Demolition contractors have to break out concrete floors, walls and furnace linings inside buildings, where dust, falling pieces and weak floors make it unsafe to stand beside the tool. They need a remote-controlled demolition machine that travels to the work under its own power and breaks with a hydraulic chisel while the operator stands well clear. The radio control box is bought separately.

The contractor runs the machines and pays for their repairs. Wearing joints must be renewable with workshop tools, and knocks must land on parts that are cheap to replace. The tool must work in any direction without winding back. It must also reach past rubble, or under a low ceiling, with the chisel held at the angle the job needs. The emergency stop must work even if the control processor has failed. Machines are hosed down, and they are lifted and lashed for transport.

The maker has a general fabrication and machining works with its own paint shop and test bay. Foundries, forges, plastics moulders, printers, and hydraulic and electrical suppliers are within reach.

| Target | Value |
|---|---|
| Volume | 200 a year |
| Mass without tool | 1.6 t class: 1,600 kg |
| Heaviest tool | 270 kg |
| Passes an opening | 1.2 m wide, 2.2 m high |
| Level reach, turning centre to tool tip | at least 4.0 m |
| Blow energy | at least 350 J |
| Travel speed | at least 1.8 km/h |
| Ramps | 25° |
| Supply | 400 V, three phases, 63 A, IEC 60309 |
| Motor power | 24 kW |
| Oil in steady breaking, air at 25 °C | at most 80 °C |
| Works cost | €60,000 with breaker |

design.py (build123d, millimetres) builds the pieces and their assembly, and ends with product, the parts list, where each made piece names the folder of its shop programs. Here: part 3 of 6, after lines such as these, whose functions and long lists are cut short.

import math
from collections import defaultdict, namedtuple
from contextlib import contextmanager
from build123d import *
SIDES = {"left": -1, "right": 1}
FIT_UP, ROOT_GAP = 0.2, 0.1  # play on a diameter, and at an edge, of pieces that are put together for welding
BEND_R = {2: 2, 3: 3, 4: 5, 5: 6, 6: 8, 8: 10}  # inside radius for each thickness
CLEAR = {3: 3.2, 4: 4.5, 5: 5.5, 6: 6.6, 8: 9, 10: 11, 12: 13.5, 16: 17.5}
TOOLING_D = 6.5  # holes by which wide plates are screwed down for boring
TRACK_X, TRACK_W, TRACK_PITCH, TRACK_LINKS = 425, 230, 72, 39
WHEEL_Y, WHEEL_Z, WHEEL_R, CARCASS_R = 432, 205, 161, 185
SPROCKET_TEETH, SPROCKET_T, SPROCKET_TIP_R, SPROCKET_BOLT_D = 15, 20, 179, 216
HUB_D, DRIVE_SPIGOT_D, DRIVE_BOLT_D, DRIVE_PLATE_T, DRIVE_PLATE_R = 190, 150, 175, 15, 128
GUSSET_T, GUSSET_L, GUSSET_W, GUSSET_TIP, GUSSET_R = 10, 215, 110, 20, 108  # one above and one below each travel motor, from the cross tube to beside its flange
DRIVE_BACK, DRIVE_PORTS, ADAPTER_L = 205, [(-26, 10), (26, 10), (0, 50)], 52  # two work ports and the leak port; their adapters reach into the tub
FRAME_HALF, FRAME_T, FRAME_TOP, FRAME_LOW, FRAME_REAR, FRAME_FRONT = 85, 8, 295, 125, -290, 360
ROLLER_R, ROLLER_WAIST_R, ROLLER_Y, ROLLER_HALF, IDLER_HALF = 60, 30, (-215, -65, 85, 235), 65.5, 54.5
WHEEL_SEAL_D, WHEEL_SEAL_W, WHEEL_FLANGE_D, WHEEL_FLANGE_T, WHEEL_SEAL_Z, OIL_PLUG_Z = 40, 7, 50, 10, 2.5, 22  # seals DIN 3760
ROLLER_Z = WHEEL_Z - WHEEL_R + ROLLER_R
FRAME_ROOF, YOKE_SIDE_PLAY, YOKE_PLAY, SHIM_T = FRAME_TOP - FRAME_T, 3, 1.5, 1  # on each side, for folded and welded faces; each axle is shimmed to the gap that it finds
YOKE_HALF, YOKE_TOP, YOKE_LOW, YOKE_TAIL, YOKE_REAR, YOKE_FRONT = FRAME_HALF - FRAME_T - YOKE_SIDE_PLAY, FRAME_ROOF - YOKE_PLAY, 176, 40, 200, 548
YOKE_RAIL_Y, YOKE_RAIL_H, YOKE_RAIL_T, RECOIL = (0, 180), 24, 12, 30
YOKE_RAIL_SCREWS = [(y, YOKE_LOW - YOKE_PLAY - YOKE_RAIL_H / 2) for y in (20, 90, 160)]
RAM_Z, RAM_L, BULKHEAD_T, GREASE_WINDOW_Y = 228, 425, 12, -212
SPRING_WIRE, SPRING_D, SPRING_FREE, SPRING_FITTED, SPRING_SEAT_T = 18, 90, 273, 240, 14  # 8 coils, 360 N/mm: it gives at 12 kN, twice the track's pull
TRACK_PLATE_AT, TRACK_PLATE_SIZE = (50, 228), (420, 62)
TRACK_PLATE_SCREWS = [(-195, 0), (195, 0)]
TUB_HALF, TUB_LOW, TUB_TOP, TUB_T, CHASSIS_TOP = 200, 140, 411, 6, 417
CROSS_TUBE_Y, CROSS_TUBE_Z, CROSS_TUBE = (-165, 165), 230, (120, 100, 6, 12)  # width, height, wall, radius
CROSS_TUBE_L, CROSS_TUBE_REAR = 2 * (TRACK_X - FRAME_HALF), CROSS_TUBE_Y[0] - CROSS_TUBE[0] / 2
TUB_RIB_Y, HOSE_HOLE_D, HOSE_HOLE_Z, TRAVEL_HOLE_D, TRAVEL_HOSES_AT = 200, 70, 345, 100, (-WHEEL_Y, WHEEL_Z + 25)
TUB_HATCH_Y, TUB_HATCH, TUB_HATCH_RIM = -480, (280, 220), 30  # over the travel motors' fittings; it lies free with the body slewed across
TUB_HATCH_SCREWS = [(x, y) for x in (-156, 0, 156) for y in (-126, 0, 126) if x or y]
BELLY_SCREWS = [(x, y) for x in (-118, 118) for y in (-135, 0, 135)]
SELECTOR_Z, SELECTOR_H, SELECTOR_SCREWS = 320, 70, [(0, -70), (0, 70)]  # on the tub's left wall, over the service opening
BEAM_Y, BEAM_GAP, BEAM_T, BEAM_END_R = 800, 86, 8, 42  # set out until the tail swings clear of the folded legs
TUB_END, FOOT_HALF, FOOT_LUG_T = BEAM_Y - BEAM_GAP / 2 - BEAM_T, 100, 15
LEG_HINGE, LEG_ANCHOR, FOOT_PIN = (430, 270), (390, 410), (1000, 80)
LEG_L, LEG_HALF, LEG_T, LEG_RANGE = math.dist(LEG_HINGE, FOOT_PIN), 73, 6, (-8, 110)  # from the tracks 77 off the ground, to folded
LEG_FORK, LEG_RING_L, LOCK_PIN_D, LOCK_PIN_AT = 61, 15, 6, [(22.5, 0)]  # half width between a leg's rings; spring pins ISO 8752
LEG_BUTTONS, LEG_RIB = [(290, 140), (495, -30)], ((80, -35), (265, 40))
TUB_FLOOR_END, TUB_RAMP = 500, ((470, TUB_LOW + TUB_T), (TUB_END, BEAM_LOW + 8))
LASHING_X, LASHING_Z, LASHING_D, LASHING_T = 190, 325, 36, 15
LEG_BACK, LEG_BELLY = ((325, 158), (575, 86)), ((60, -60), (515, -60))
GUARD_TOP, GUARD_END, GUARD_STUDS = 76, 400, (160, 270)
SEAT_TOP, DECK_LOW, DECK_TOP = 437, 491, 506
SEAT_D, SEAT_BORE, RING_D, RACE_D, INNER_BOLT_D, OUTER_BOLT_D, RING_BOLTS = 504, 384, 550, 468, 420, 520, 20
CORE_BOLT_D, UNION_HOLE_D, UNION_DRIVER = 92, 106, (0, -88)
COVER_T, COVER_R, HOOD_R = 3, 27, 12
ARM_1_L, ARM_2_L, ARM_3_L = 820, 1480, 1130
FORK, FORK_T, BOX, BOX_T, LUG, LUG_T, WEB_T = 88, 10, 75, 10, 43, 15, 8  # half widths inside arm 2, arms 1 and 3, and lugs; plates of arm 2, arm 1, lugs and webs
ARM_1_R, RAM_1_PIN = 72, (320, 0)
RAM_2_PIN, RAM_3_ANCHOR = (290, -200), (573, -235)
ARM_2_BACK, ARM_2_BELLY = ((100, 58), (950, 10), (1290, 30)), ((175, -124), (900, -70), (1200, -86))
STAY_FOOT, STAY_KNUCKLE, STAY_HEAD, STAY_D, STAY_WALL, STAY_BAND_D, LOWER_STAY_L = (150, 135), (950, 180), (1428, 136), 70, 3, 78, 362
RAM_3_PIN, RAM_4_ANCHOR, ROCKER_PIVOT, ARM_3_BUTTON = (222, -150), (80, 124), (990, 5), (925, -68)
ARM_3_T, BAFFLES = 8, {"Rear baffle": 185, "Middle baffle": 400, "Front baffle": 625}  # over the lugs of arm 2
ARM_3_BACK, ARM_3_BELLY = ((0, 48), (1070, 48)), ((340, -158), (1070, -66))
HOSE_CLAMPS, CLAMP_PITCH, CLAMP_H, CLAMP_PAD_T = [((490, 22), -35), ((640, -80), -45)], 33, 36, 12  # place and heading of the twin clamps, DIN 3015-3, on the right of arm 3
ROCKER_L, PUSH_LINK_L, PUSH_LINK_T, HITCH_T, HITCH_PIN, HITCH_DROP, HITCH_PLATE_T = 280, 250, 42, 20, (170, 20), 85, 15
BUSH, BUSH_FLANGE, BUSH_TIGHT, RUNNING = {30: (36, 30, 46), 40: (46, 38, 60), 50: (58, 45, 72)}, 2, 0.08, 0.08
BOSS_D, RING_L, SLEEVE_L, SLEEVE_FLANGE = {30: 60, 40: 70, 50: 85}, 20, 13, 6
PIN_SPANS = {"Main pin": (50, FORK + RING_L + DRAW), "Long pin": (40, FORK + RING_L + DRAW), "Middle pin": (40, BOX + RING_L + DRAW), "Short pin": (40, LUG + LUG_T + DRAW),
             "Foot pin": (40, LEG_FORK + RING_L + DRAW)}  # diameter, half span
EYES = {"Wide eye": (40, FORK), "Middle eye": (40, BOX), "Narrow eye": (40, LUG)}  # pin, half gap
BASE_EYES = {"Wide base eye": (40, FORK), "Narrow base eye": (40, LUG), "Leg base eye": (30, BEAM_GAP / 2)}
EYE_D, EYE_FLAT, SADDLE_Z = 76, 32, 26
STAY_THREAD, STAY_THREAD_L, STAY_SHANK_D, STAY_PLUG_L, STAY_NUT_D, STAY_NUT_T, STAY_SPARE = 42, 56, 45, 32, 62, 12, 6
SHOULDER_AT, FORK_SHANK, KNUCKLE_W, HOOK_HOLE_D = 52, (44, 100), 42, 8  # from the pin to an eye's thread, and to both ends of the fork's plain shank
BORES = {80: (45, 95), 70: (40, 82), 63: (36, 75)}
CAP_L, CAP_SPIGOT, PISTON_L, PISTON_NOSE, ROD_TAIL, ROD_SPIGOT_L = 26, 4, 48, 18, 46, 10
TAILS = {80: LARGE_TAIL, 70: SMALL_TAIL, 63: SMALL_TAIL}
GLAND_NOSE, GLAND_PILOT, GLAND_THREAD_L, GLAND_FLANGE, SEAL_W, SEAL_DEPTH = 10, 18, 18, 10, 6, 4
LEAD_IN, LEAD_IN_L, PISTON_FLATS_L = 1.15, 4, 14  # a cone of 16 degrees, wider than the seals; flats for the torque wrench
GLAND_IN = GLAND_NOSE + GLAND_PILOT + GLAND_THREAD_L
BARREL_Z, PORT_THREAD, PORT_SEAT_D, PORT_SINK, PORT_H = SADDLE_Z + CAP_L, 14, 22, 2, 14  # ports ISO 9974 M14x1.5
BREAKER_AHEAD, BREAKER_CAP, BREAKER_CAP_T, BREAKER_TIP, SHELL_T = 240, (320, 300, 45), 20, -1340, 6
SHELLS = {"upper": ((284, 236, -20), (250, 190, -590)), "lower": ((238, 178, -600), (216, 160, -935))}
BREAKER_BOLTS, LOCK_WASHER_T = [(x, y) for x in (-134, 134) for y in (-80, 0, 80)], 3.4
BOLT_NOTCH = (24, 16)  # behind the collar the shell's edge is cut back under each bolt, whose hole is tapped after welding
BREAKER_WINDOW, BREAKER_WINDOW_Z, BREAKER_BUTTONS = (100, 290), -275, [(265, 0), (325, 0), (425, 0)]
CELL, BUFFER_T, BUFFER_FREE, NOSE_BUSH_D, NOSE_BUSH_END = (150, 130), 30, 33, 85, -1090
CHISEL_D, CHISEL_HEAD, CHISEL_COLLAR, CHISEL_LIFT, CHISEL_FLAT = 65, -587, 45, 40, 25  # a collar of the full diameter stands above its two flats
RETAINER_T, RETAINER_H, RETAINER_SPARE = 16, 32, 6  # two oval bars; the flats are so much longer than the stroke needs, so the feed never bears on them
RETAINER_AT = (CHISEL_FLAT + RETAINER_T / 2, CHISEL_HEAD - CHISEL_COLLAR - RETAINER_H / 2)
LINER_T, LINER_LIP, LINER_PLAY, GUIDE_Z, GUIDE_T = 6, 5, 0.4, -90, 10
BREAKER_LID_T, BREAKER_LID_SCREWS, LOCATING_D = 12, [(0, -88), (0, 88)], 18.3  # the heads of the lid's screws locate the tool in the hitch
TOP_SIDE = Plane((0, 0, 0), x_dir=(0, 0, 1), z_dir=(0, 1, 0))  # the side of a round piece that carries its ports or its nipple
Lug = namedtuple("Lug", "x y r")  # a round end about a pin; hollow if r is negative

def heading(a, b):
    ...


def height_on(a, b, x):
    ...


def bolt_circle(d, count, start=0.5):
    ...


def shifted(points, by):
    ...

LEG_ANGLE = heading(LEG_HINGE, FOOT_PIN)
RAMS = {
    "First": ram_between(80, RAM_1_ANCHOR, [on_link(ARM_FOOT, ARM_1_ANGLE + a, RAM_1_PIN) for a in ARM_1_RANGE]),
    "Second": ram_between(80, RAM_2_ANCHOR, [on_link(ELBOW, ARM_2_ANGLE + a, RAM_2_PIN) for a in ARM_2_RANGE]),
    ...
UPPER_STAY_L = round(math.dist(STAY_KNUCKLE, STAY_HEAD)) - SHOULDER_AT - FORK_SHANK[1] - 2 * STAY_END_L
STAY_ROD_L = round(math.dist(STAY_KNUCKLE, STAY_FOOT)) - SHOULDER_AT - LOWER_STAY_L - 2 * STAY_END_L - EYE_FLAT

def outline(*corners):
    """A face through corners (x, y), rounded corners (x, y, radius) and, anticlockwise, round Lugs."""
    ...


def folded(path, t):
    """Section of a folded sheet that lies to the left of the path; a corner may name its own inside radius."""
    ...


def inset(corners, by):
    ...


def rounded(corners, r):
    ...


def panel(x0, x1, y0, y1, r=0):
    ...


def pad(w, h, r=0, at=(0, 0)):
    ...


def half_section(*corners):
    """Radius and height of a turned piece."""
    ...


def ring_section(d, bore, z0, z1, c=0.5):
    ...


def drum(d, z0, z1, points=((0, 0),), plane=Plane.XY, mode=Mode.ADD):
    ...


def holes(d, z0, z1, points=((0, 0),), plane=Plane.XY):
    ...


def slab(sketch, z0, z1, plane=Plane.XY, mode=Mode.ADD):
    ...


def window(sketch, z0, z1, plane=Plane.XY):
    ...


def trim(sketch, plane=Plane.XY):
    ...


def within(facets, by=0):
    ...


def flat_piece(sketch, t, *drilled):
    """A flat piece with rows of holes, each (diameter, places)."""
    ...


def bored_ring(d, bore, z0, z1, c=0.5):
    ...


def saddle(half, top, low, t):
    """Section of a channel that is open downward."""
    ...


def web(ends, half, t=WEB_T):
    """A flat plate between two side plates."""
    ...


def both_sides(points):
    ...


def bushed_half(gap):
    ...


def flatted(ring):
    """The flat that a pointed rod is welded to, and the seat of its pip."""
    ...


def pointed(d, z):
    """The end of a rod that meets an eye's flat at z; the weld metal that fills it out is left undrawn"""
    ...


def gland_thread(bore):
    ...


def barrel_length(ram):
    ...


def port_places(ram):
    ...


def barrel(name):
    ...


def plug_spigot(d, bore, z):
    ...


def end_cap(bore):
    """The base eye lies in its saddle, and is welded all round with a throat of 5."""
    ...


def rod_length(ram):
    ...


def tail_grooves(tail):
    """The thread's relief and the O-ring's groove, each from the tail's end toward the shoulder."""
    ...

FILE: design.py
def piston_rod(name):
    ram = RAMS[name]
    r, length, tail = (BORES[ram.bore][0] - RUNNING) / 2, rod_length(ram), TAILS[ram.bore]
    crest, neck, seat = tail.thread / 2, tail.neck_d / 2, (tail.spigot_d - RUNNING) / 2
    relief, ring_groove = tail_grooves(tail)
    with BuildPart() as rod:
        revolve(half_section((0, -ROD_TAIL), (neck, -ROD_TAIL), (crest, crest - neck - ROD_TAIL), *relief, *ring_groove,
                             (seat, 0, tail.spigot_r), (r - 0.7, 0), (r, 3), *pointed(2 * r, length)), Axis.Z)
    return rod.part


PISTON_SEAL_Z, ROD_SEAL_Z, O_RING_Z, O_RING_CORD, O_RING_DEPTH = 30, 30, 15, 3, 2.4
BACKUP_W, BACKUP_T = 1.5, 1.4  # room in the O-ring's groove for a back-up ring, which bars the gap behind it, and the ring's thickness
TAIL_RING_Z, TAIL_RING_W, TAIL_RING_CORD, TAIL_RING_DEPTH = -6, 2.5, 2, 1.6  # seals the piston on its rod
WIPER_Z, WIPER_W, WIPER_DEPTH, WIPER_LAND = 48, 5, 4, 2.75  # housing ISO 6195 type A, open for the lip
BAND_T, PISTON_BAND_W, PISTON_BAND_Z, ROD_BAND_W, ROD_BAND_Z, BAND_GAP = 1.5, 5.6, (21, 39.4), 9.7, 14, 0.2  # bands of guide tape hold piston and gland off bore and rod


def groove(rim, floor, z, width, r=0):
    return [(rim, z), (floor, z, r), (floor, z + width, r), (rim, z + width)]


def piston(bore):
    tail = TAILS[bore]
    r, seat, thread_r, nose = bore / 2 - BAND_GAP, tail.spigot_d / 2, tail.thread / 2, tail.nose_d / 2
    rear, front = (groove(r, bore / 2 - BAND_T, z, PISTON_BAND_W) for z in PISTON_BAND_Z)
    with BuildPart() as disc:
        revolve(half_section((thread_r, 0), (nose, 0), (nose, PISTON_NOSE), (r - 1, PISTON_NOSE), (r, PISTON_NOSE + 1), *rear, *groove(r, bore / 2 - SEAL_DEPTH, PISTON_SEAL_Z, SEAL_W), *front,
                             (r, PISTON_L - 1), (r - 1, PISTON_L), (seat + 0.7, PISTON_L), (seat, PISTON_L - 2), (seat, PISTON_L - 11), (thread_r, PISTON_L - 11)), Axis.Z)
        for s in (-1, 1):
            window(pad(tail.nose_d, 10, 0, (0, s * (tail.flats / 2 + 5))), 0, PISTON_FLATS_L)
    return disc.part


def gland(bore):
    (rod, d), r, thread_r, top, step = BORES[bore], (bore - RUNNING) / 2, gland_thread(bore) / 2, GLAND_IN + GLAND_FLANGE, GLAND_NOSE + GLAND_PILOT
    a, nose, land, wiper = rod / 2 + BAND_GAP, rod / 2 + 6, rod / 2 + WIPER_LAND, rod / 2 + WIPER_DEPTH
    inside = [(a + 0.6, 0), (a, 2), *groove(a, rod / 2 + BAND_T, ROD_BAND_Z, ROD_BAND_W), *groove(a, rod / 2 + SEAL_DEPTH, ROD_SEAL_Z, SEAL_W),
              (a, WIPER_Z), (wiper, WIPER_Z), (wiper, WIPER_Z + WIPER_W), (land, WIPER_Z + WIPER_W), (land, top)]
    with BuildPart() as guide:
        revolve(half_section((nose, 0), (nose, GLAND_NOSE), (r - 1, GLAND_NOSE), (r, GLAND_NOSE + 1), *groove(r, bore / 2 - O_RING_DEPTH, O_RING_Z - 2, 4 + BACKUP_W), (r, step), (thread_r, step + 2),
                             (thread_r, GLAND_IN - 3), (r, GLAND_IN - 3), (r, GLAND_IN), (d / 2, GLAND_IN), (d / 2, top - 2), (d / 2 - 2, top), *inside[::-1]), Axis.Z)
        holes(6, top - 6, top, bolt_circle((rod + d) / 2, 2))  # for a pin spanner
    return guide.part


def make_piston_band(bore):
    return bored_ring(bore - RUNNING, bore - 2 * BAND_T, 0.1, PISTON_BAND_W - 0.1, 0.3)  # its slit is left out


def make_rod_band(bore):
    return bored_ring(BORES[bore][0] + 2 * BAND_T, BORES[bore][0], 0.1, ROD_BAND_W - 0.1, 0.3)


def make_piston_seal(bore):
    return bored_ring(bore + 1, bore - 2 * SEAL_DEPTH, 0.5, SEAL_W - 0.5, 1.2)


def make_rod_seal(bore):
    r, back, heel = BORES[bore][0] / 2, BORES[bore][0] / 2 + SEAL_DEPTH, SEAL_W - 0.1
    with BuildPart() as cup:  # its lips look toward the oil
        revolve(half_section((r, 0.5), (r + 1.2, 0.5), (r + SEAL_DEPTH / 2, 1.6), (back - 1.2, 0.5), (back, 0.5), (back, heel), (r, heel), (r - 0.55, 3), (r - 0.55, 1.6)), Axis.Z)
    return cup.part


def make_wiper(bore):
    r, heel = BORES[bore][0] / 2, WIPER_W - 0.3
    with BuildPart() as wiper:
        revolve(half_section((r - 0.5, 0.3), (r + WIPER_DEPTH, 0.3), (r + WIPER_DEPTH, heel), (r + WIPER_LAND - 0.3, heel), (r + 0.7, 10), (r - 0.3, 10), (r - 0.5, heel)), Axis.Z)
    return wiper.part


def make_tail_ring(bore):
    with BuildPart() as ring:
        Torus(TAILS[bore].spigot_d / 2 - TAIL_RING_DEPTH + TAIL_RING_CORD / 2, TAIL_RING_CORD / 2)
    return ring.part


def make_backup_ring(bore):
    return bored_ring(bore - RUNNING, bore - 2 * O_RING_DEPTH, 0.05, 0.05 + BACKUP_T, 0.1)  # its slit, which lets it spread against the bore, is left out


def make_o_ring(bore):
    with BuildPart() as ring:
        Torus(bore / 2 - O_RING_DEPTH + O_RING_CORD / 2, O_RING_CORD / 2)
    return ring.part


def make_first_barrel():
    return barrel("First")


def make_first_rod():
    return piston_rod("First")


def make_second_barrel():
    return barrel("Second")


def make_second_rod():
    return piston_rod("Second")


def make_third_barrel():
    return barrel("Third")


def make_third_rod():
    return piston_rod("Third")


def make_tilt_barrel():
    return barrel("Tilt")


def make_tilt_rod():
    return piston_rod("Tilt")


def make_leg_barrel():
    return barrel("Leg")


def make_leg_rod():
    return piston_rod("Leg")


def make_large_cap():
    return end_cap(80)


def make_large_piston():
    return piston(80)


def make_large_gland():
    return gland(80)


def make_middle_cap():
    return end_cap(70)


def make_middle_piston():
    return piston(70)


def make_middle_gland():
    return gland(70)


def make_small_cap():
    return end_cap(63)


def make_small_piston():
    return piston(63)


def make_small_gland():
    return gland(63)


def make_port_boss():
    with BuildPart() as boss:
        drum(PORT_SEAT_D - FIT_UP, 0, PORT_H)
        holes(PORT_THREAD, 0, PORT_H)
    return boss.part


def make_port_valve():
    with BuildPart() as elbow:
        extrude(pad(22, 20, 3), 17)
        drum(PORT_THREAD, -10, 0)
        drum(15, 11, 24, [(0, 9)], Plane.YZ)
        holes(7, -10, 12)
        holes(6, 0, 24, [(0, 9)], Plane.YZ)
    return elbow.part


def make_rod_guard():
    with BuildPart() as guard:
        slab(saddle(64, 52, -50, 4), -270, 0)
        trim(outline((60, 0), (-50, 0), (-50, -270, 40), (60, -270)), Plane.YZ)
        holes(EYE_D + FIT_UP, -64, 64, plane=Plane.YZ)
        holes(24, -64, 64, [(-5, -160), (-5, -225)], Plane.YZ)
    return guard.part


# ---------------------------------------------------------------- Arm

ARM_1_FRONT, ARM_1_BACK = ((250, 8 - ARM_1_R), (790, 8 - ARM_1_R)), ((420, ARM_1_R - 24), (770, ARM_1_R - 24))


def on_web(ends):
    """A place on a plate between two side plates: X along it, Z out of it."""
    return Pos(*ends[0]) * Rot(0, 0, heading(*ends)) * Rot(-90, 0, 0)


def make_first_arm_side():
    return flat_piece(outline(Lug(0, 0, ARM_1_R), Lug(ARM_1_L, 0, ARM_1_R)), BOX_T, (BOSS_D[50] + FIT_UP, [(0, 0), (ARM_1_L, 0)]), (BOSS_D[40] + FIT_UP, [RAM_1_PIN]))


def make_first_arm_front():
    return web(ARM_1_FRONT, BOX)


def make_hose_guide():
    with BuildPart() as guide:
        extrude(saddle(BOX - 1, 42, 0, 4), 30)
    return guide.part


def make_knee_hose_guide():
    with BuildPart() as guide:
        extrude(saddle(48, 78, 0, 4), 30)
    return guide.part


def make_hose_clamp():
    with BuildPart() as clamp:  # both halves and the cover plate
        extrude(pad(30, 67, 3), CLAMP_H)
        holes(22, -15, 15, both_sides([(CLAMP_PITCH / 2, CLAMP_H / 2)]), Plane.YZ)
        holes(CLEAR[8], 0, CLAMP_H)
    return clamp.part


def make_first_arm_back():
    return web(ARM_1_BACK, BOX)


def make_second_arm_side():
    shape = outline(Lug(0, 0, 74), (-62, -112, 50), (50, -142, 80), (900, -78, 1500), (1340, -102, 300), Lug(ARM_2_L, 0, 85), Lug(*STAY_HEAD, 52), (1310, 40, 80), (950, 18, 1500))
    return flat_piece(shape, FORK_T, (BOSS_D[50] + FIT_UP, [(0, 0), (ARM_2_L, 0)]), (BOSS_D[40] + FIT_UP, [STAY_HEAD]))


def make_second_arm_back():
    with BuildPart() as back:
        slab(folded(ARM_2_BACK[::-1], WEB_T), -FORK, FORK)
    return back.part


def baffle(name):
    u, wall = BAFFLES[name] + WEB_T, WEB_T + ROOT_GAP
    low, high = height_on(*ARM_2_BELLY[:2], u) + wall, height_on(*ARM_2_BACK[:2], u) - wall
    return flat_piece(panel(-FORK, FORK, low, high), WEB_T, (30, [(0, (low + high) / 2)]))


def make_rear_baffle():
    return baffle("Rear baffle")


def make_middle_baffle():
    return baffle("Middle baffle")


def make_front_baffle():
    return baffle("Front baffle")


def make_second_arm_belly():
    with BuildPart() as belly:
        slab(folded(ARM_2_BELLY, WEB_T), -FORK, FORK)
    return belly.part


def lug_plate(pin, r, wall, start, end, *drilled):
    """A lug that stands on a wall of the arm from start to end."""
    return flat_piece(outline((start, height_on(*wall, start)), (end, height_on(*wall, end)), Lug(*pin, r)), LUG_T, (40, [pin]), *drilled)


def make_lift_lug():
    return lug_plate(RAM_2_PIN, 42, ARM_2_BELLY[:2], 400, 180)


def make_anchor_lug():
    return lug_plate(RAM_3_ANCHOR, 42, ARM_2_BELLY[:2], 640, 420, (TOOLING_D, [(470, -125), (610, -120)]))


def make_stay_lug():
    return lug_plate(STAY_FOOT, 38, ARM_2_BACK[:2], 108, 290)


def make_stay_stand():
    return lug_plate(STAY_KNUCKLE, 42, ARM_2_BACK[:2], 700, 850, (TOOLING_D, [(770, 50), (870, 105)]))


def knuckle_ring():
    return bored_ring(EYE_D, 40, -KNUCKLE_W / 2, KNUCKLE_W / 2, 1)


def make_stay_knuckle():
    return flatted(knuckle_ring())


def make_stay_cheek():
    return flat_piece(outline(Lug(0, 0, EYE_D / 2), (FORK_SHANK[1], -24, 6), (FORK_SHANK[1], 24, 6)), LUG_T, (40, [(0, 0)]))


def stay_plug_blank():
    r, a, top = STAY_BAND_D / 2, STAY_THREAD / 2, STAY_PLUG_L + CAP_SPIGOT
    with BuildPart() as plug:
        revolve(half_section((a, 0), (r - 3, 0), (r, 3), *plug_spigot(STAY_BAND_D, STAY_D - 2 * STAY_WALL, STAY_PLUG_L)[:-1], (a, top)), Axis.Z)
    return plug.part


def stay_plug(hook_holes):
    with BuildPart() as plug:
        add(stay_plug_blank())
        for k in range(hook_holes):  # for a hook spanner
            holes(HOOK_HOLE_D, STAY_BAND_D / 2 - 8, STAY_BAND_D / 2, [(0, STAY_PLUG_L / 2)], Plane(Rot(0, 0, 360 * k / hook_holes) * Plane.YZ.location))
    return plug.part


def make_stay_plug():
    return stay_plug(2)


def make_left_hand_plug():
    return stay_plug(4)


def make_stay_nut():
    with BuildPart() as nut:
        revolve(ring_section(STAY_NUT_D, 0, 0, STAY_NUT_T, 1), Axis.Z)
        holes(STAY_THREAD, 0, STAY_NUT_T)
        extrude([Rot(0, 0, turn) * pad(7, 8, 0, (STAY_NUT_D / 2, 0)) for turn in range(0, 360, 90)], STAY_NUT_T, mode=Mode.SUBTRACT)
    return nut.part


def stay_tube(length):
    return flat_piece(Face(Wire.make_circle(STAY_D / 2)), length, (STAY_D - 2 * STAY_WALL, [(0, 0)]))


def make_upper_stay_tube():
    return stay_tube(UPPER_STAY_L)


def make_lower_stay_tube():
    return stay_tube(LOWER_STAY_L)


def stay_screw(*plain):
    """A thread below its shoulder at z = 0, and the plain part above."""
    r, core = STAY_THREAD / 2, STAY_THREAD / 2 - 1.2
    with BuildPart() as shank:
        revolve(half_section((0, -STAY_THREAD_L), (core, -STAY_THREAD_L), (r, 1.2 - STAY_THREAD_L), (r, -3), (core, -3), (core, 0), *plain), Axis.Z)
    return shank.part


def make_stay_shank():
    return stay_screw((STAY_SHANK_D / 2, 0), *pointed(STAY_SHANK_D, SHOULDER_AT - EYE_FLAT))


def make_fork_shank():
    r, length = STAY_SHANK_D / 2, FORK_SHANK[1] - FORK_SHANK[0]
    return stay_screw((r, 0), (r, length - 1), (r - 1, length), (0, length))


def make_stay_rod():
    return stay_screw((28, 0), (29, 1), (29, 94), (STAY_SHANK_D / 2, 102), *pointed(STAY_SHANK_D, STAY_ROD_L))


def make_third_arm_side():
    with BuildPart() as side:
        extrude(outline(Lug(0, 0, 62), Lug(*RAM_3_PIN, 52), (340, -167, 100), Lug(ARM_3_L, 0, 66)), ARM_3_T)
        holes(BOSS_D[50] + FIT_UP, 0, ARM_3_T)
        holes(BOSS_D[40] + FIT_UP, 0, ARM_3_T, [RAM_3_PIN, ROCKER_PIVOT, (ARM_3_L, 0)])
        window(rounded([(115, 12), (135, -100), (290, -72)], 16), 0, ARM_3_T)
    return side.part


def make_clamp_pad():
    return flat_piece(pad(30, 70, 3), CLAMP_PAD_T, (8, [(0, 0)]))


def make_third_arm_back():
    return flat_piece(panel(0, math.dist(*ARM_3_BACK), -BOX, BOX), WEB_T, (24, [(ROCKER_PIVOT[0], 0)]))  # hole for the grease gun


def make_third_arm_belly():
    return web(ARM_3_BELLY, BOX)


def make_tilt_lug():
    return lug_plate(RAM_4_ANCHOR, 52, shifted(ARM_3_BACK, (0, WEB_T)), 12, 290)


def make_rocker():
    return flat_piece(outline(Lug(0, 0, 40), Lug(150, -62, -86), Lug(ROCKER_L, 0, 40), Lug(140, 10, 76)), HITCH_T, (40, [(0, 0), (ROCKER_L, 0)]), (TOOLING_D, [(70, 30), (210, 30)]))


def make_push_link():
    return flat_piece(outline(Lug(0, 0, 46), Lug(PUSH_LINK_L / 2, -226, -200), Lug(PUSH_LINK_L, 0, 46), Lug(PUSH_LINK_L / 2, 226, -200)), HITCH_T, (BOSS_D[40] - 6 + FIT_UP, [(0, 0), (PUSH_LINK_L, 0)]))


LINK_BRIDGE = ((75, -WEB_T / 2), (PUSH_LINK_L - 75, -WEB_T / 2))


def make_link_bridge():
    return web(LINK_BRIDGE, bushed_half(FORK) - (PUSH_LINK_T + HITCH_T) / 2)


def make_link_boss():
    return bored_ring(BOSS_D[40] - 6, BUSH[40][0], 0, PUSH_LINK_T)


def make_hitch_cheek():
    return flat_piece(outline(Lug(0, 0, 72), (60, -HITCH_DROP), (350, -HITCH_DROP), (350, -62, 20), Lug(*HITCH_PIN, 46), (95, 30, 30)), HITCH_T, (40, [(0, 0), HITCH_PIN]), (TOOLING_D, [(80, -55), (280, -60)]))


def cap_corners(by=0):
    w, d, c = BREAKER_CAP
    return inset(both_sides([(w / 2 - c, -d / 2), (w / 2, c - d / 2), (w / 2, d / 2 - c), (w / 2 - c, d / 2)]), by)


def make_hitch_plate():
    return flat_piece(rounded(cap_corners(3), 14), HITCH_PLATE_T, (CLEAR[16], BREAKER_BOLTS), (LOCATING_D, BREAKER_LID_SCREWS))


# ---------------------------------------------------------------- Breaker

def make_breaker_cap():
    with BuildPart() as cap:
        extrude(rounded(cap_corners(), 14), BREAKER_CAP_T)
        window(pad(CELL[0] + 1, CELL[1] + 1, 10), 0, BREAKER_CAP_T)
        holes(16, 0, BREAKER_CAP_T, BREAKER_BOLTS)
        holes(12, 0, BREAKER_CAP_T, BREAKER_LID_SCREWS)
    return cap.part


def make_breaker_lid():
    return flat_piece(rounded(cap_corners(), 14), BREAKER_LID_T, (CLEAR[16], BREAKER_BOLTS), (CLEAR[12], BREAKER_LID_SCREWS))


def make_breaker_collar():
    right = cap_corners()[:4]
    with BuildPart() as collar:
        extrude(folded([(FIT_UP, right[0][1]), *right, (FIT_UP, right[3][1])], SHELL_T), 50)
    return collar.part


def shell_rear(which):
    (_, d0, z0), (_, d1, z1) = SHELLS[which]
    return Plane((0, -d0 / 2, z0), x_dir=(1, 0, 0), z_dir=(0, z1 - z0, (d1 - d0) / 2))


def shell_side(which, s):
    (w0, _, z0), (w1, _, z1) = SHELLS[which]
    return Plane((s * w0 / 2, 0, z0), x_dir=(s * (w1 - w0) / 2, 0, z1 - z0), z_dir=(s * (z0 - z1), 0, (w1 - w0) / 2))


def shell_half(which):
    (w0, _, z0), (_, _, z1) = SHELLS[which]
    facets = [shell_rear(which), shell_side(which, -1), shell_side(which, 1), Plane((0, 50, 0), z_dir=(0, 1, 0)), Plane((0, 0, z0 + 50)), Plane((0, 0, z1 - 50), z_dir=(0, 0, -1))]
    with BuildPart() as shell:
        for wall, mode in ((0, Mode.ADD), (SHELL_T, Mode.SUBTRACT)):
            block = within(facets, wall)
            add(block.fillet(BEND_R[SHELL_T] + SHELL_T - wall, [e for e in block.edges() if e.center().Y < 0 and z1 < e.center().Z < z0]), mode=mode)
        slab(panel(-w0, w0, -w0, -ROOT_GAP / 2), z1, z0 - ROOT_GAP, mode=Mode.INTERSECT)
        for x, y in BREAKER_BOLTS if which == "upper" else ():
            window(pad(2 * BOLT_NOTCH[1], BOLT_NOTCH[0], 6, (0, y)), -SHELL_T - 1, 1, shell_side(which, math.copysign(1, x)))
    return shell.part


def make_upper_shell_front():
    return shell_half("upper")


def make_upper_shell_rear():
    with BuildPart() as shell:
        add(shell_half("upper"))
        window(pad(*BREAKER_WINDOW, 16, (0, BREAKER_WINDOW_Z)), -SHELL_T, 0, shell_rear("upper"))
    return shell.part


def make_lower_shell_front():
    with BuildPart() as shell:
        add(shell_half("lower"))
        holes(26, -SHELL_T, 0, both_sides([(RETAINER_AT[0], RETAINER_AT[1] - SHELLS["lower"][0][2])]), shell_rear("lower"))  # for the drift
    return shell.part


def make_lower_shell_rear():
    with BuildPart() as shell:
        add(shell_half("lower"))
        window(pad(88, 36, 8, (0, RETAINER_AT[1] - SHELLS["lower"][0][2])), -SHELL_T, 0, shell_rear("lower"))  # to the chisel's retainer
        holes(26, -SHELL_T, 0, [(0, -260)], shell_rear("lower"))  # to the grease nipple
        for s in (-1, 1):
            holes(20, -SHELL_T, 0, [(260, -22 * s)], shell_side("lower", s))  # dust and water run out
    return shell.part


def make_window_frame():
    with BuildPart() as frame:
        extrude(pad(BREAKER_WINDOW[0] + 56, BREAKER_WINDOW[1] + 56, 22), 15)
        window(pad(*BREAKER_WINDOW, 16), 0, 15)
    return frame.part


def round_cell(by):
    return pad(CELL[0] + 2 * by, CELL[1] + 2 * by, 12 + by)


def guide_plate(sketch):
    with BuildPart() as plate:
        extrude(sketch, GUIDE_T)
        window(round_cell(LINER_T), 0, GUIDE_T)
    return plate.part


def make_breaker_waist():
    w, d, _ = SHELLS["upper"][1]
    return guide_plate(pad(w + 6, d + 6, 16))


def make_breaker_guide():
    top, low = SHELLS["upper"]
    return guide_plate(pad(*[height_on((top[2], top[k]), (low[2], low[k]), GUIDE_Z) - 2 * (SHELL_T + ROOT_GAP) for k in (0, 1)], BEND_R[SHELL_T] + 1))

def make_wear_liner():
    with BuildPart() as liner:
        slab(round_cell(LINER_T), 0, GUIDE_T)
        slab(round_cell(LINER_T + LINER_LIP), -LINER_LIP, 0)
        slab(round_cell(LINER_T + LINER_LIP), GUIDE_T, GUIDE_T + LINER_LIP)
        window(round_cell(LINER_PLAY / 2), -LINER_LIP, GUIDE_T + LINER_LIP)
    return liner.part


def make_nose_liner():
    with BuildPart() as liner:
        extrude(round_cell(0), LINER_LIP)
        drum(NOSE_BUSH_D + 2 * LINER_T, -15, 0)
        holes(NOSE_BUSH_D + LINER_PLAY, -15, LINER_LIP)
    return liner.part


def make_breaker_sole():
    w, d, _ = SHELLS["lower"][1]
    return flat_piece(pad(w + 6, d + 6, 16), 15, (NOSE_BUSH_D + 2 * LINER_T, [(0, 0)]))


def make_buffer():
    return flat_piece(pad(*CELL, 12), BUFFER_FREE, (NOSE_BUSH_D + 1, [(0, 0)]))


def make_lock_washer():
    return flat_piece(Face(Wire.make_circle(12.7)), LOCK_WASHER_T, (17, [(0, 0)]))


def retainer_section(side, out=0.0, longer=0):
    (x, z), r, half = RETAINER_AT, RETAINER_T / 2, (RETAINER_H - RETAINER_T) / 2
    return outline(Lug(side * (x + out), z + half, r), Lug(side * (x + out), z - half - longer, r))


def make_breaker_cell():
    top, low = -BUFFER_T, SHELLS["lower"][1][2] + LINER_LIP + BUFFER_T
    with BuildPart() as cell:
        slab(pad(*CELL, 12), low, top)
        revolve(ring_section(NOSE_BUSH_D, 0, NOSE_BUSH_END, low + 10, 4), Axis.Z)
        holes(CHISEL_D + 0.2, NOSE_BUSH_END, CHISEL_HEAD + CHISEL_LIFT)
        for side in (-1, 1):  # the retainer bars, on which the chisel's collar hangs; they are drifted out to change it
            window(retainer_section(side, 0.1), -CELL[1] / 2, CELL[1] / 2, Plane.XZ)
            slab(retainer_section(side, 0.1), 4 - CELL[1] / 2, CELL[1] / 2 - 4, Plane.XZ)
        holes(21, CELL[1] / 2 - 20, CELL[1] / 2, [(-24, -190), (24, -190)], Plane.XZ)  # ports G1/2
    return cell.part


def make_chisel():
    with BuildPart() as chisel:
        revolve(half_section((0, BREAKER_TIP), (3, BREAKER_TIP), (CHISEL_D / 2, BREAKER_TIP + 75), (CHISEL_D / 2, CHISEL_HEAD), (0, CHISEL_HEAD)), Axis.Z)
        for side in (-1, 1):
            window(retainer_section(side, longer=CHISEL_LIFT + RETAINER_SPARE), -CHISEL_D, CHISEL_D, Plane.XZ)
    return chisel.part


# ---------------------------------------------------------------- The build sheet: where each copy goes, what joins it, and in which order

places, elbows, bodies, body_of, cylinders, oil_ways = defaultdict(list), defaultdict(list), defaultdict(list, chassis=[]), {}, {}, {}
joins, joints, loops, couples, stops, drives, springs, orders = [], [], [], [], [], [], [], [[]]
X, Y, Z, HOME, FLIP = Vector(1, 0, 0), Vector(0, 1, 0), Vector(0, 0, 1), Location(), Rot(180, 0, 0)
SIDE_VIEW, REAR_VIEW, CROSSWISE = Plane.YZ.location, Plane.XZ.location, Rot(0, 90, 0)
PRESSURE, RAISED_PRESSURE = 18, 23  # MPa: at work; at the tool, and where the port reliefs open
STROKE_SECONDS = {"First": 4, "Second": 3.5, "Third": 4, "Tilt": 3.2, "Leg": 4}  # 20, 20, 30, 50 and 30 degrees a second


def spot(place, *point):
    return (place * Pos(*point)).position


def way_of(place, way=Z):
    return spot(place, *way) - place.position


def link(view, origin, angle):
    return view * Pos(*origin) * Rot(0, 0, angle)


def facing(place, side, z):
    """The place z out along either end of an axis, looking outward."""
    return place * (HOME if side > 0 else FLIP) * Pos(0, 0, z)


def either(place, inside, t):
    """A pair of plates, inside apart from the middle."""
    return [place * Pos(0, 0, -inside - t), place * Pos(0, 0, inside)]


def copy_of(piece, place, body, **joined):
    places[piece].append(place)
    name = f"{piece}-{len(places[piece])}"
    bodies[body].append(name)
    body_of[name] = body
    joins.extend([name, other, how] for how, others in joined.items() for other in ([others] if isinstance(others, str) else others))
    return name


def step(names, way, travel):
    orders[-1].append({"put": names, **({"in_place": way} if isinstance(way, str) else {"path": way} if isinstance(way, list) else {"from": way, "travel": travel})})


def put(piece, place, body, way=None, travel=300, **joined):
    """One copy, which comes along its own Z unless a way is given."""
    name = copy_of(piece, place, body, **joined)
    step([name], way_of(place) if way is None else way, travel)
    return name


def put_unit(way, travel, *parts):
    names = [copy_of(*part) for part in parts]
    step(names, way, travel)
    return names


def screws(piece, place, body, points=((0, 0),), path=None, locked=None):
    """locked: the copy in whose threads they are set with thread locker."""
    names = put_unit(path or way_of(place), int(piece.split("x")[-1]) + 10, *[(piece, place * Pos(*p), body) for p in points])
    joins.extend([name, locked, "glue"] for name in names if locked)


def blind_nuts(d, face, points, sheet, path=None):
    # Pressed in from behind: the sheet flows into an undercut below their knurl, which is drawn plain
    for point in points:
        put(f"Blind nut M{d}", face * Pos(*point) * FLIP, body_of[sheet], path, 15, press=sheet)


def put_nipple(holder, d, z=0, fitting="Grease nipple"):
    piece, _, k = holder.rpartition("-")
    put(fitting, places[piece][int(k) - 1] * TOP_SIDE.location * Pos(z, 0, d / 2), body_of[holder], travel=30)


def from_below(points):
    return [(x, -y) for x, y in points]


@contextmanager
def aside(name, way=Z, travel=600):
    orders.append([])
    yield
    steps = orders.pop()
    orders[-1].append({"group": name, "steps": steps})
    step(["@" + name], way, travel)


def hinge(name, on, place, **more):
    joints.append({"name": name, "type": "hinge", "on": on, "moves": name, "at": place.position, "axis": way_of(place), **more})


def powered_hinge(name, on, place, travel, pushed, **more):
    """An axis that its cylinder pushes one way and pulls the other, holds on shut-in oil, and stops at the ends of its stroke."""
    tube, seal, disc, *ends = cylinders[name]
    hinge(name, on, place, range=travel, holds_by=[seal, tube], **more)  # the closed valve holds it on the oil that this seal shuts in, not the seal's friction
    stops.extend({"joint": name, "at": at, "between": [disc, end]} for at, end in zip(travel, ends[::pushed]))


def drive(joint, by, rated, speed, **more):
    drives.append({"joint": joint, "by": by, "rated": rated, "peak": rated, "speed": speed, "brake": True, **more})  # the relief valve allows no peak above the rating


def put_bushes(pin, place, half, holder):
    piece = {30: "Small bush", 40: "Middle bush", 50: "Large bush"}[pin]
    for side in (-1, 1):
        put(piece, facing(place, side, half), body_of[holder], travel=60, press=holder)


def seal_wheel(place, half, holder, d):
    """Two bushes and two seals; the room between them is filled with oil for life."""
    for side in (-1, 1):
        sleeve = put("Wheel bush", facing(place, side, half), body_of[holder], travel=60, press=holder)
        put("Wheel seal", facing(place, side, half + WHEEL_SEAL_Z), body_of[holder], travel=20, press=sleeve)
    put_nipple(holder, d, OIL_PLUG_Z, "Oil plug")


def put_rings(pin, place, inside, plates):
    for side, plate in zip((-1, 1), plates):
        put({30: "Leg ring", 40: "Small ring", 50: "Large ring"}[pin], facing(place, side, inside), body_of[plate], travel=40, weld=plate)


def put_pin(piece, place, body):
    d, span = PIN_SPANS[piece]
    pin = put(piece, place, body, travel=2 * span + 10)
    for side in (-1, 1):
        put("Large sleeve" if d == 50 else "Small sleeve", facing(place, side, span), body, travel=30)
        screws("Bolt M12x25", facing(place, side, span + SLEEVE_FLANGE), body, locked=pin)


def put_clevis_pin(piece, place, half, body):
    pin = put(piece, place, body, travel=2 * half + 20)
    put("Circlip", place * Pos(0, 0, -half - 1.75), body, -way_of(place), 20, snap=pin)
    put("Lock pin", place * Pos(*LOCK_PIN_AT[0], half - 13), body, travel=30, press=pin)


def put_web(piece, frame, ends, body, way, **joined):
    return put(piece, frame * on_web(ends), body, way, **joined)


def along(view, a, b, ports=1):
    """From pin a toward pin b: Z along the line, X along the pins, Y to the left of the line or (ports = -1) to its right."""
    frame = link(view, a, heading(a, b))
    return Plane(frame.position, x_dir=way_of(view) * -ports, z_dir=way_of(frame, X)).location


def put_cylinder(kind, name, on, moved, view, anchor, pin, eyes, ports, way, travel=500):
    """Welds, seals and fits a cylinder, and makes it the drive of its axis."""
    ram, length, base = RAMS[kind], math.dist(anchor, pin), along(view, anchor, pin, ports)
    size, out, axis = {80: "Large", 70: "Middle", 63: "Small"}[ram.bore], BORES[ram.bore][1] / 2, way_of(base)
    case, rod_body = f"{name} barrel", f"{name} rod"
    tube_at, piston_at = base * Pos(0, 0, BARREL_Z), base * Pos(0, 0, BARREL_Z + CAP_SPIGOT + length - ram.shut)
    gland_at, seat = tube_at * Pos(0, 0, barrel_length(ram) - GLAND_IN), tube_at * TOP_SIDE.location * Pos(0, 0, out - PORT_SINK)
    base_eye_at, rod_eye_at = base * Rot(0, -90, 0), base * Pos(0, 0, length) * Rot(0, 90, 0)
    with aside(f"{name} cylinder set", way, travel):
        tube = put(f"{kind} barrel", tube_at, case)
        cap = put(f"{size} cap", base * Pos(0, 0, SADDLE_Z), case, -axis, weld=tube)  # MAG butt weld through the whole wall
        base_eye = put(eyes[0], base_eye_at, case, -axis, weld=cap)
        for port in port_places(ram):
            put("Port boss", seat * Pos(*port), case, weld=tube)
        for z in GUARD_STUDS if kind == "Leg" else ():
            put("Guard stud", seat * Pos(z - BARREL_Z, 0), case, weld=tube)
        put_bushes(BASE_EYES[eyes[0]][0], base_eye_at, bushed_half(BASE_EYES[eyes[0]][1]), base_eye)
        put_nipple(base_eye, EYE_D)
        with aside(f"{name} rod set", axis, barrel_length(ram) + 20):
            rod = put(f"{kind} rod", piston_at * Pos(0, 0, PISTON_L), rod_body)
            rod_eye = put(eyes[1], rod_eye_at, rod_body, axis, weld=rod)  # MAG, full penetration, dressed to the rod's diameter
            if kind == "Third":
                put("Rod guard", base * Pos(0, 0, length) * Rot(0, 0, 180), rod_body, -axis, 900, weld=rod_eye)
            put_bushes(EYES[eyes[1]][0], rod_eye_at, bushed_half(EYES[eyes[1]][1]), rod_eye)
            put_nipple(rod_eye, EYE_D)
            with aside(f"{name} gland set", -axis, ram.shut):
                guide = put(f"{size} gland", gland_at, case)
                put(f"{size} rod seal", gland_at * Pos(0, 0, ROD_SEAL_Z), case, "opened")  # seals are folded or stretched into their grooves
                put(f"{size} rod band", gland_at * Pos(0, 0, ROD_BAND_Z), case, "opened")
                put(f"{size} wiper", gland_at * Pos(0, 0, WIPER_Z), case, "opened")
                put(f"{size} O-ring", gland_at * Pos(0, 0, O_RING_Z), case, "opened")
                put(f"{size} back-up ring", gland_at * Pos(0, 0, O_RING_Z + 2), case, "opened")  # on the side away from the oil
            put("Large tail ring" if size == "Large" else "Tail ring", piston_at * Pos(0, 0, PISTON_L + TAIL_RING_Z), rod_body, "opened")
            # The rod is held by its eye, and the piston is preloaded against the rod's shoulder with a torque wrench on its flats:
            # 650 N m (115 kN) on the 80 bore, 380 N m (82 kN) on the 70 bore, 310 N m (69 kN) on the 63 bore.
            disc = put(f"{size} piston", piston_at, rod_body, -axis, glue=rod)  # thread locker, which only keeps it from turning
            seal = put(f"{size} piston seal", piston_at * Pos(0, 0, PISTON_SEAL_Z), rod_body, "opened")
            for z in PISTON_BAND_Z:
                put(f"{size} piston band", piston_at * Pos(0, 0, z), rod_body, "opened")
        for port, turn in zip(port_places(ram), {"First": (90, 180), "Third": (180, 0), "Tilt": (0, 180)}.get(kind, (180, 180))):
            elbows[name].append(seat * Pos(*port, PORT_H) * Rot(0, 0, turn))
            put("Port valve", elbows[name][-1], case)
        if kind == "Leg":
            put("Leg guard", base, case, way_of(base, Y))
            screws("Button screw M8x12", base * TOP_SIDE.location * Pos(0, 0, GUARD_TOP), case, [(z, 0) for z in GUARD_STUDS])
    cylinders[name] = tube, seal, disc, cap, guide
    oil_ways[name] = [(spot(elbow, 20, 0, 9), spot(piston_at, 0, ram.bore / 2 - 7, z)) for elbow, z in zip(elbows[name], (0, PISTON_L + 20))]
    hinge(case, on, view * Pos(*anchor))
    stroke = [ram.shut - length, ram.shut + ram.stroke - length]
    joints.append({"name": f"{name} cylinder", "type": "slide", "on": case, "moves": rod_body, "at": gland_at.position, "axis": axis, "range": stroke})
    stops.extend({"joint": f"{name} cylinder", "at": at, "between": [disc, end]} for at, end in zip(stroke, (cap, guide)))
    loops.append({"between": [rod_body, moved], "at": spot(view, *pin), "axis": way_of(view)})
    # Rated as it pushes; it pulls with two thirds of that, and its brake is the closed valve
    drive(f"{name} cylinder", [tube, disc], round(PRESSURE * math.pi * ram.bore ** 2 / 4, -2), round(ram.stroke / STROKE_SECONDS[kind]))


def gusset_place(s, up):
    """It butts on the cross tube beside a corner, and passes the motor's screws at GUSSET_R."""
    root, axis = (CROSS_TUBE_REAR, CROSS_TUBE_Z + up * (CROSS_TUBE[1] / 2 - CROSS_TUBE[3])), (-WHEEL_Y, WHEEL_Z)
    frame = link(SIDE_VIEW, root, heading(root, axis) - up * math.degrees(math.asin((GUSSET_R + GUSSET_T) / math.dist(root, axis))))
    return frame * Pos(0, up * GUSSET_T / 2, s * (TRACK_X - FRAME_HALF - DRIVE_PLATE_T)) * Rot(-90 * s, 0, 0) * Pos(0, 0, -GUSSET_T / 2)


def weld_chassis():
    on = "chassis"
    tub = put("Chassis tub", HOME, on)
    tubes = [put("Cross tube", SIDE_VIEW * Pos(y, CROSS_TUBE_Z, -CROSS_TUBE_L / 2), on, travel=CROSS_TUBE_L, weld=tub) for y in CROSS_TUBE_Y]
    ribs = [put("Tub rib", at, on, Z, weld=[tub, tube]) for at, tube in zip(either(REAR_VIEW, TUB_RIB_Y, TUB_T), tubes[::-1])]
    ramps = [put_web("Tub ramp", Rot(0, 0, turn) * SIDE_VIEW, TUB_RAMP, on, Z, weld=tub) for turn in (180, 0)]
    top = put("Chassis top", Pos(0, 0, TUB_TOP), on, weld=[tub, *ribs])
    put("Ring seat", Pos(0, 0, CHASSIS_TOP), on, weld=top)
    for hand, s in SIDES.items():
        wall = put("Track frame wall", either(SIDE_VIEW, TRACK_X - FRAME_HALF, FRAME_T)[s > 0], on, X * s, weld=tubes)
        frame = put(f"Track frame {hand}", Pos(s * TRACK_X, 0, 0), on, X * s, weld=wall)
        put("Frame bulkhead", Pos(s * TRACK_X, YOKE_REAR - RAM_L, 0) * REAR_VIEW, on, -Z, weld=[wall, frame])
        plate = put("Drive plate", either(SIDE_VIEW * Pos(-WHEEL_Y, WHEEL_Z), TRACK_X - FRAME_HALF - DRIVE_PLATE_T, DRIVE_PLATE_T)[s > 0], on, -Y, weld=[wall, tubes[0]])
        for up in (-1, 1):
            put("Drive gusset", gusset_place(s, up), on, -Y, weld=[plate, tubes[0]])
    bosses = []
    for end, ramp in zip((-1, 1), ramps):
        beam = Pos(0, end * BEAM_Y, 0) * Rot(0, 0, 90 + 90 * end) * REAR_VIEW
        inner_at, outer_at = either(beam, BEAM_GAP / 2, BEAM_T)
        inner = put("Beam plate", inner_at, on, weld=[tub, top, ramp])
        caps = [put("Beam cap", Pos(0, end * BEAM_Y, z), on, Y * end, weld=inner) for z in (TUB_RAMP[1][1], TUB_TOP)]
        outer = put("Beam plate", outer_at, on, weld=caps)
        for s in (-1, 1):
            at = beam * Pos(s * LEG_HINGE[0], LEG_HINGE[1]) * Rot(0, 0, 180)
            bosses.append((at, put("Leg boss", at, on, weld=[inner, outer])))
            put_rings(30, beam * Pos(s * LEG_ANCHOR[0], LEG_ANCHOR[1]) * Rot(0, 0, 90 - 90 * s), BEAM_GAP / 2, [inner, outer])
            put("Lashing eye", outer_at * Pos(s * LASHING_X + LASHING_T / 2, LASHING_Z, BEAM_T) * Rot(0, -90, 0), on, Y * end, weld=outer)
    for at, boss in bosses:
        put_bushes(30, at, bushed_half(LEG_FORK), boss)
        put_nipple(boss, BOSS_D[30])
    for piece, view, point, inside, t in (("Drive grommet", SIDE_VIEW, TRAVEL_HOSES_AT, TUB_HALF - TUB_T, TUB_T), ("Tub grommet", REAR_VIEW, (0, HOSE_HOLE_Z), TUB_RIB_Y, TUB_T), ("Beam grommet", REAR_VIEW, (0, HOSE_HOLE_Z), TUB_END, BEAM_T)):
        for at in either(view * Pos(*point), inside, t):
            put(piece, at, on, "opened")  # folded into its hole


SELECTOR = Pos(TUB_T - TUB_HALF, 0, SELECTOR_Z) * CROSSWISE


def fit_selector():
    put("Selector block", SELECTOR, "chassis", [-Z * 60, X * 134, -Z * 260])
    screws("Cap screw M8x20", facing(SELECTOR, -1, TUB_T), "chassis", SELECTOR_SCREWS)


def fit_track(hand, s):
    on, middle = "chassis", Pos(s * TRACK_X, 0, 0)
    view = middle * SIDE_VIEW
    idler_at, drive_at = view * Pos(WHEEL_Y, WHEEL_Z), view * Pos(-WHEEL_Y, WHEEL_Z) * Rot(0, 90 - 90 * s, 0)
    slider, ram_at = f"{hand} yoke", middle * Pos(0, YOKE_REAR, RAM_Z) * REAR_VIEW * Rot(0, 0, 90 - 90 * s)
    for side, at in zip((-1, 1), either(view, FRAME_HALF - FRAME_T - YOKE_RAIL_T, YOKE_RAIL_T)):
        rail = put("Yoke rail", at, on, -Z)
        screws("Button screw M8x20", facing(view, side, FRAME_HALF), on, [(y, side * z) for y, z in YOKE_RAIL_SCREWS], locked=rail)
    with aside(f"{slider} set", [Y * (YOKE_RAIL_Y[1] - YOKE_TAIL + 5), -Z * 400]):
        yoke = put("Idler yoke", middle, slider)
        put("Yoke bulkhead", middle * Pos(0, YOKE_REAR + BULKHEAD_T, 0) * REAR_VIEW, slider, -Z, weld=yoke)
        ram, plunger, spring = put_unit(-Y, 50, ("Tensioner", ram_at, on), ("Tensioner plunger", ram_at, slider), ("Recoil spring", ram_at * Pos(0, 0, SPRING_SEAT_T), on))
        screws("Bolt M12x30", facing(ram_at, -1, BULKHEAD_T), slider)
        with aside(f"{hand} idler set", Y, 350):
            idler = put("Idler", idler_at * Pos(0, 0, -SPROCKET_T / 2), f"{hand} idler")
            seal_wheel(idler_at, IDLER_HALF, put("Idler hub", idler_at, f"{hand} idler", weld=idler), BOSS_D[30])
            shaft = put("Idler axle", idler_at, slider)
        for side in (-1, 1):
            put("Axle shim", facing(idler_at, side, YOKE_HALF - FRAME_T - SHIM_T), slider, -Z, 100)
            screws("Bolt M12x25", facing(idler_at, side, YOKE_HALF), slider, locked=shaft)
    screws("Bolt M12x30", facing(ram_at, 1, RAM_L + BULKHEAD_T), on)
    joints.append({"name": f"{hand} recoil", "type": "slide", "on": on, "moves": slider, "at": ram_at.position, "axis": -Y, "range": [0, RECOIL]})
    stops.extend({"joint": f"{hand} recoil", "at": at, "between": [plunger, ram]} for at in (0, RECOIL))
    springs.append({"copy": spring, "from": [slider, spot(ram_at, 0, 0, SPRING_SEAT_T)], "to": [on, spot(ram_at, 0, 0, SPRING_SEAT_T + SPRING_FITTED)]})
    wheels = [idler]
    for k, y in enumerate(ROLLER_Y, 1):
        at, name = view * Pos(y, ROLLER_Z), f"{hand} roller {k}"
        with aside(f"{name} set", -Z, 200):
            wheels.append(put("Roller", at, name))
            seal_wheel(at, ROLLER_HALF, wheels[-1], 2 * ROLLER_WAIST_R)
            shaft = put("Roller axle", at, on)
        for side in (-1, 1):
            put("Axle shim", facing(at, side, FRAME_HALF - FRAME_T - SHIM_T), on, -Z, 100)
            screws("Bolt M12x25", facing(at, side, FRAME_HALF), on, locked=shaft)
        hinge(name, on, at)
    name = f"{hand} track"
    with aside(f"{hand} travel drive", X * s, 400):
        unit = put_unit(X * s, 350, ("Travel motor", drive_at, on), ("Travel hub", drive_at, name))
        for port in DRIVE_PORTS:
            put("Port adapter", facing(drive_at * Pos(*port), -1, DRIVE_BACK), on, travel=30)
    for point in bolt_circle(DRIVE_BOLT_D, 8):
        seat = facing(drive_at, -1, FRAME_HALF + DRIVE_PLATE_T) * Pos(*point)
        ahead = seat.position.Y + WHEEL_Y
        screws("Cap screw M10x30", seat, on, path=[-X * s * 100, Y * (math.copysign(DRIVE_BOLT_D / 2, ahead) - ahead), -Z * 300])
    sprocket = put("Sprocket", drive_at * Pos(0, 0, -SPROCKET_T / 2), name)
    screws("Cap screw M10x35", drive_at * Pos(0, 0, SPROCKET_T / 2), name, bolt_circle(SPROCKET_BOLT_D, 9), locked=unit[1])
    plate_at = facing(view * Pos(*TRACK_PLATE_AT), s, FRAME_HALF)
    put("Track side plate", plate_at, on)
    screws("Button screw M6x10", plate_at * Pos(0, 0, COVER_T), on, TRACK_PLATE_SCREWS)
    track = put("Track", view * Pos(0, WHEEL_Z), on, "wound")  # endless: it is levered on with the idler drawn back, and runs round with the sprocket
    hinge(name, on, view * Pos(-WHEEL_Y, WHEEL_Z))
    hinge(f"{hand} idler", slider, idler_at)
    couples.extend({"follows": body_of[wheel], "drive": name, "between": [wheel, sprocket], "belt": track} for wheel in wheels)
    drive(name, unit, 1000, 195)  # 2.1 km/h


def fit_outrigger(name, s, end):
    view = Pos(0, end * BEAM_Y, 0) * Rot(0, 0, 90 - 90 * s) * REAR_VIEW
    frame, foot_at, foot = link(view, LEG_HINGE, LEG_ANGLE), view * Pos(*FOOT_PIN), f"{name} foot"
    outward = lambda point: facing(view * Pos(*point), -s * end, 0)
    put_cylinder("Leg", name, "chassis", name, view, LEG_ANCHOR, FOOT_PIN, ("Leg base eye", "Narrow eye"), 1, Z)
    put_clevis_pin("Beam pin", outward(LEG_ANCHOR), BEAM_GAP / 2 + LEG_RING_L, "chassis")
    with aside(f"{name} weldment", way_of(along(view, LEG_ANCHOR, FOOT_PIN)), 750):
        near_at, far_at = either(frame, LEG_HALF - LEG_T, LEG_T)
        near = put("Leg side", near_at, name)
        far = put("Leg side", far_at, name, weld=[put_web(piece, frame, ends, name, way_of(frame), weld=near) for piece, ends in (("Leg back", LEG_BACK), ("Leg belly", LEG_BELLY))])
        for d, point in ((30, LEG_HINGE), (40, FOOT_PIN)):
            put_rings(d, view * Pos(*point), LEG_FORK, [near, far])
        for side, plate in ((-1, near), (1, far)):
            put("Leg rib", facing(link(frame, LEG_RIB[0], heading(*LEG_RIB)), side, LEG_HALF), name, travel=20, weld=plate)
            for point in LEG_BUTTONS:
                put("Wear button", facing(frame * Pos(*point), side, LEG_HALF), name, travel=20, weld=plate)
    put_clevis_pin("Leg pin", outward(LEG_HINGE), LEG_FORK + LEG_RING_L, name)
    with aside(f"{foot} weldment", -Z, 200):
        plate = put("Foot plate", foot_at, foot)
        for at in either(foot_at, BEAM_GAP / 2 + 1.5, FOOT_LUG_T):
            put("Foot lug", at, foot, Z, weld=plate)
    put_pin("Foot pin", outward(FOOT_PIN), name)
    powered_hinge(name, "chassis", frame, LEG_RANGE, -1)  # below 0 the legs lift the machine
    hinge(foot, name, foot_at, range=[-13, 15], slack=True, after={name: 20})


def fit_slew_ring():
    at = Pos(0, 0, CHASSIS_TOP)
    put_unit(Z, 300, ("Union core", at, "chassis"), ("Union housing", at, "slew"))
    screws("Cap screw M8x20", Pos(0, 0, TUB_TOP) * FLIP, "chassis", bolt_circle(CORE_BOLT_D, 4))
    under = Pos(0, 0, TUB_LOW - TUB_T)
    put("Belly plate", under, "chassis", -Z, 50)
    screws("Cap screw M6x12", under * FLIP, "chassis", BELLY_SCREWS)
    put("Tub hatch", at * Pos(0, TUB_HATCH_Y), "chassis", travel=50)
    screws("Cap screw M6x12", at * Pos(0, TUB_HATCH_Y, TUB_T), "chassis", TUB_HATCH_SCREWS)
    ring, _ = put_unit(Z, 300, ("Slew inner ring", Pos(0, 0, SEAT_TOP), "chassis"), ("Slew outer ring", Pos(0, 0, SEAT_TOP), "slew"))
    screws("Cap screw M12x50", Pos(0, 0, SEAT_TOP + 33), "chassis", bolt_circle(INNER_BOLT_D, RING_BOLTS))
    hinge("slew", "chassis", Pos(0, 0, SEAT_TOP + 28))
    return ring
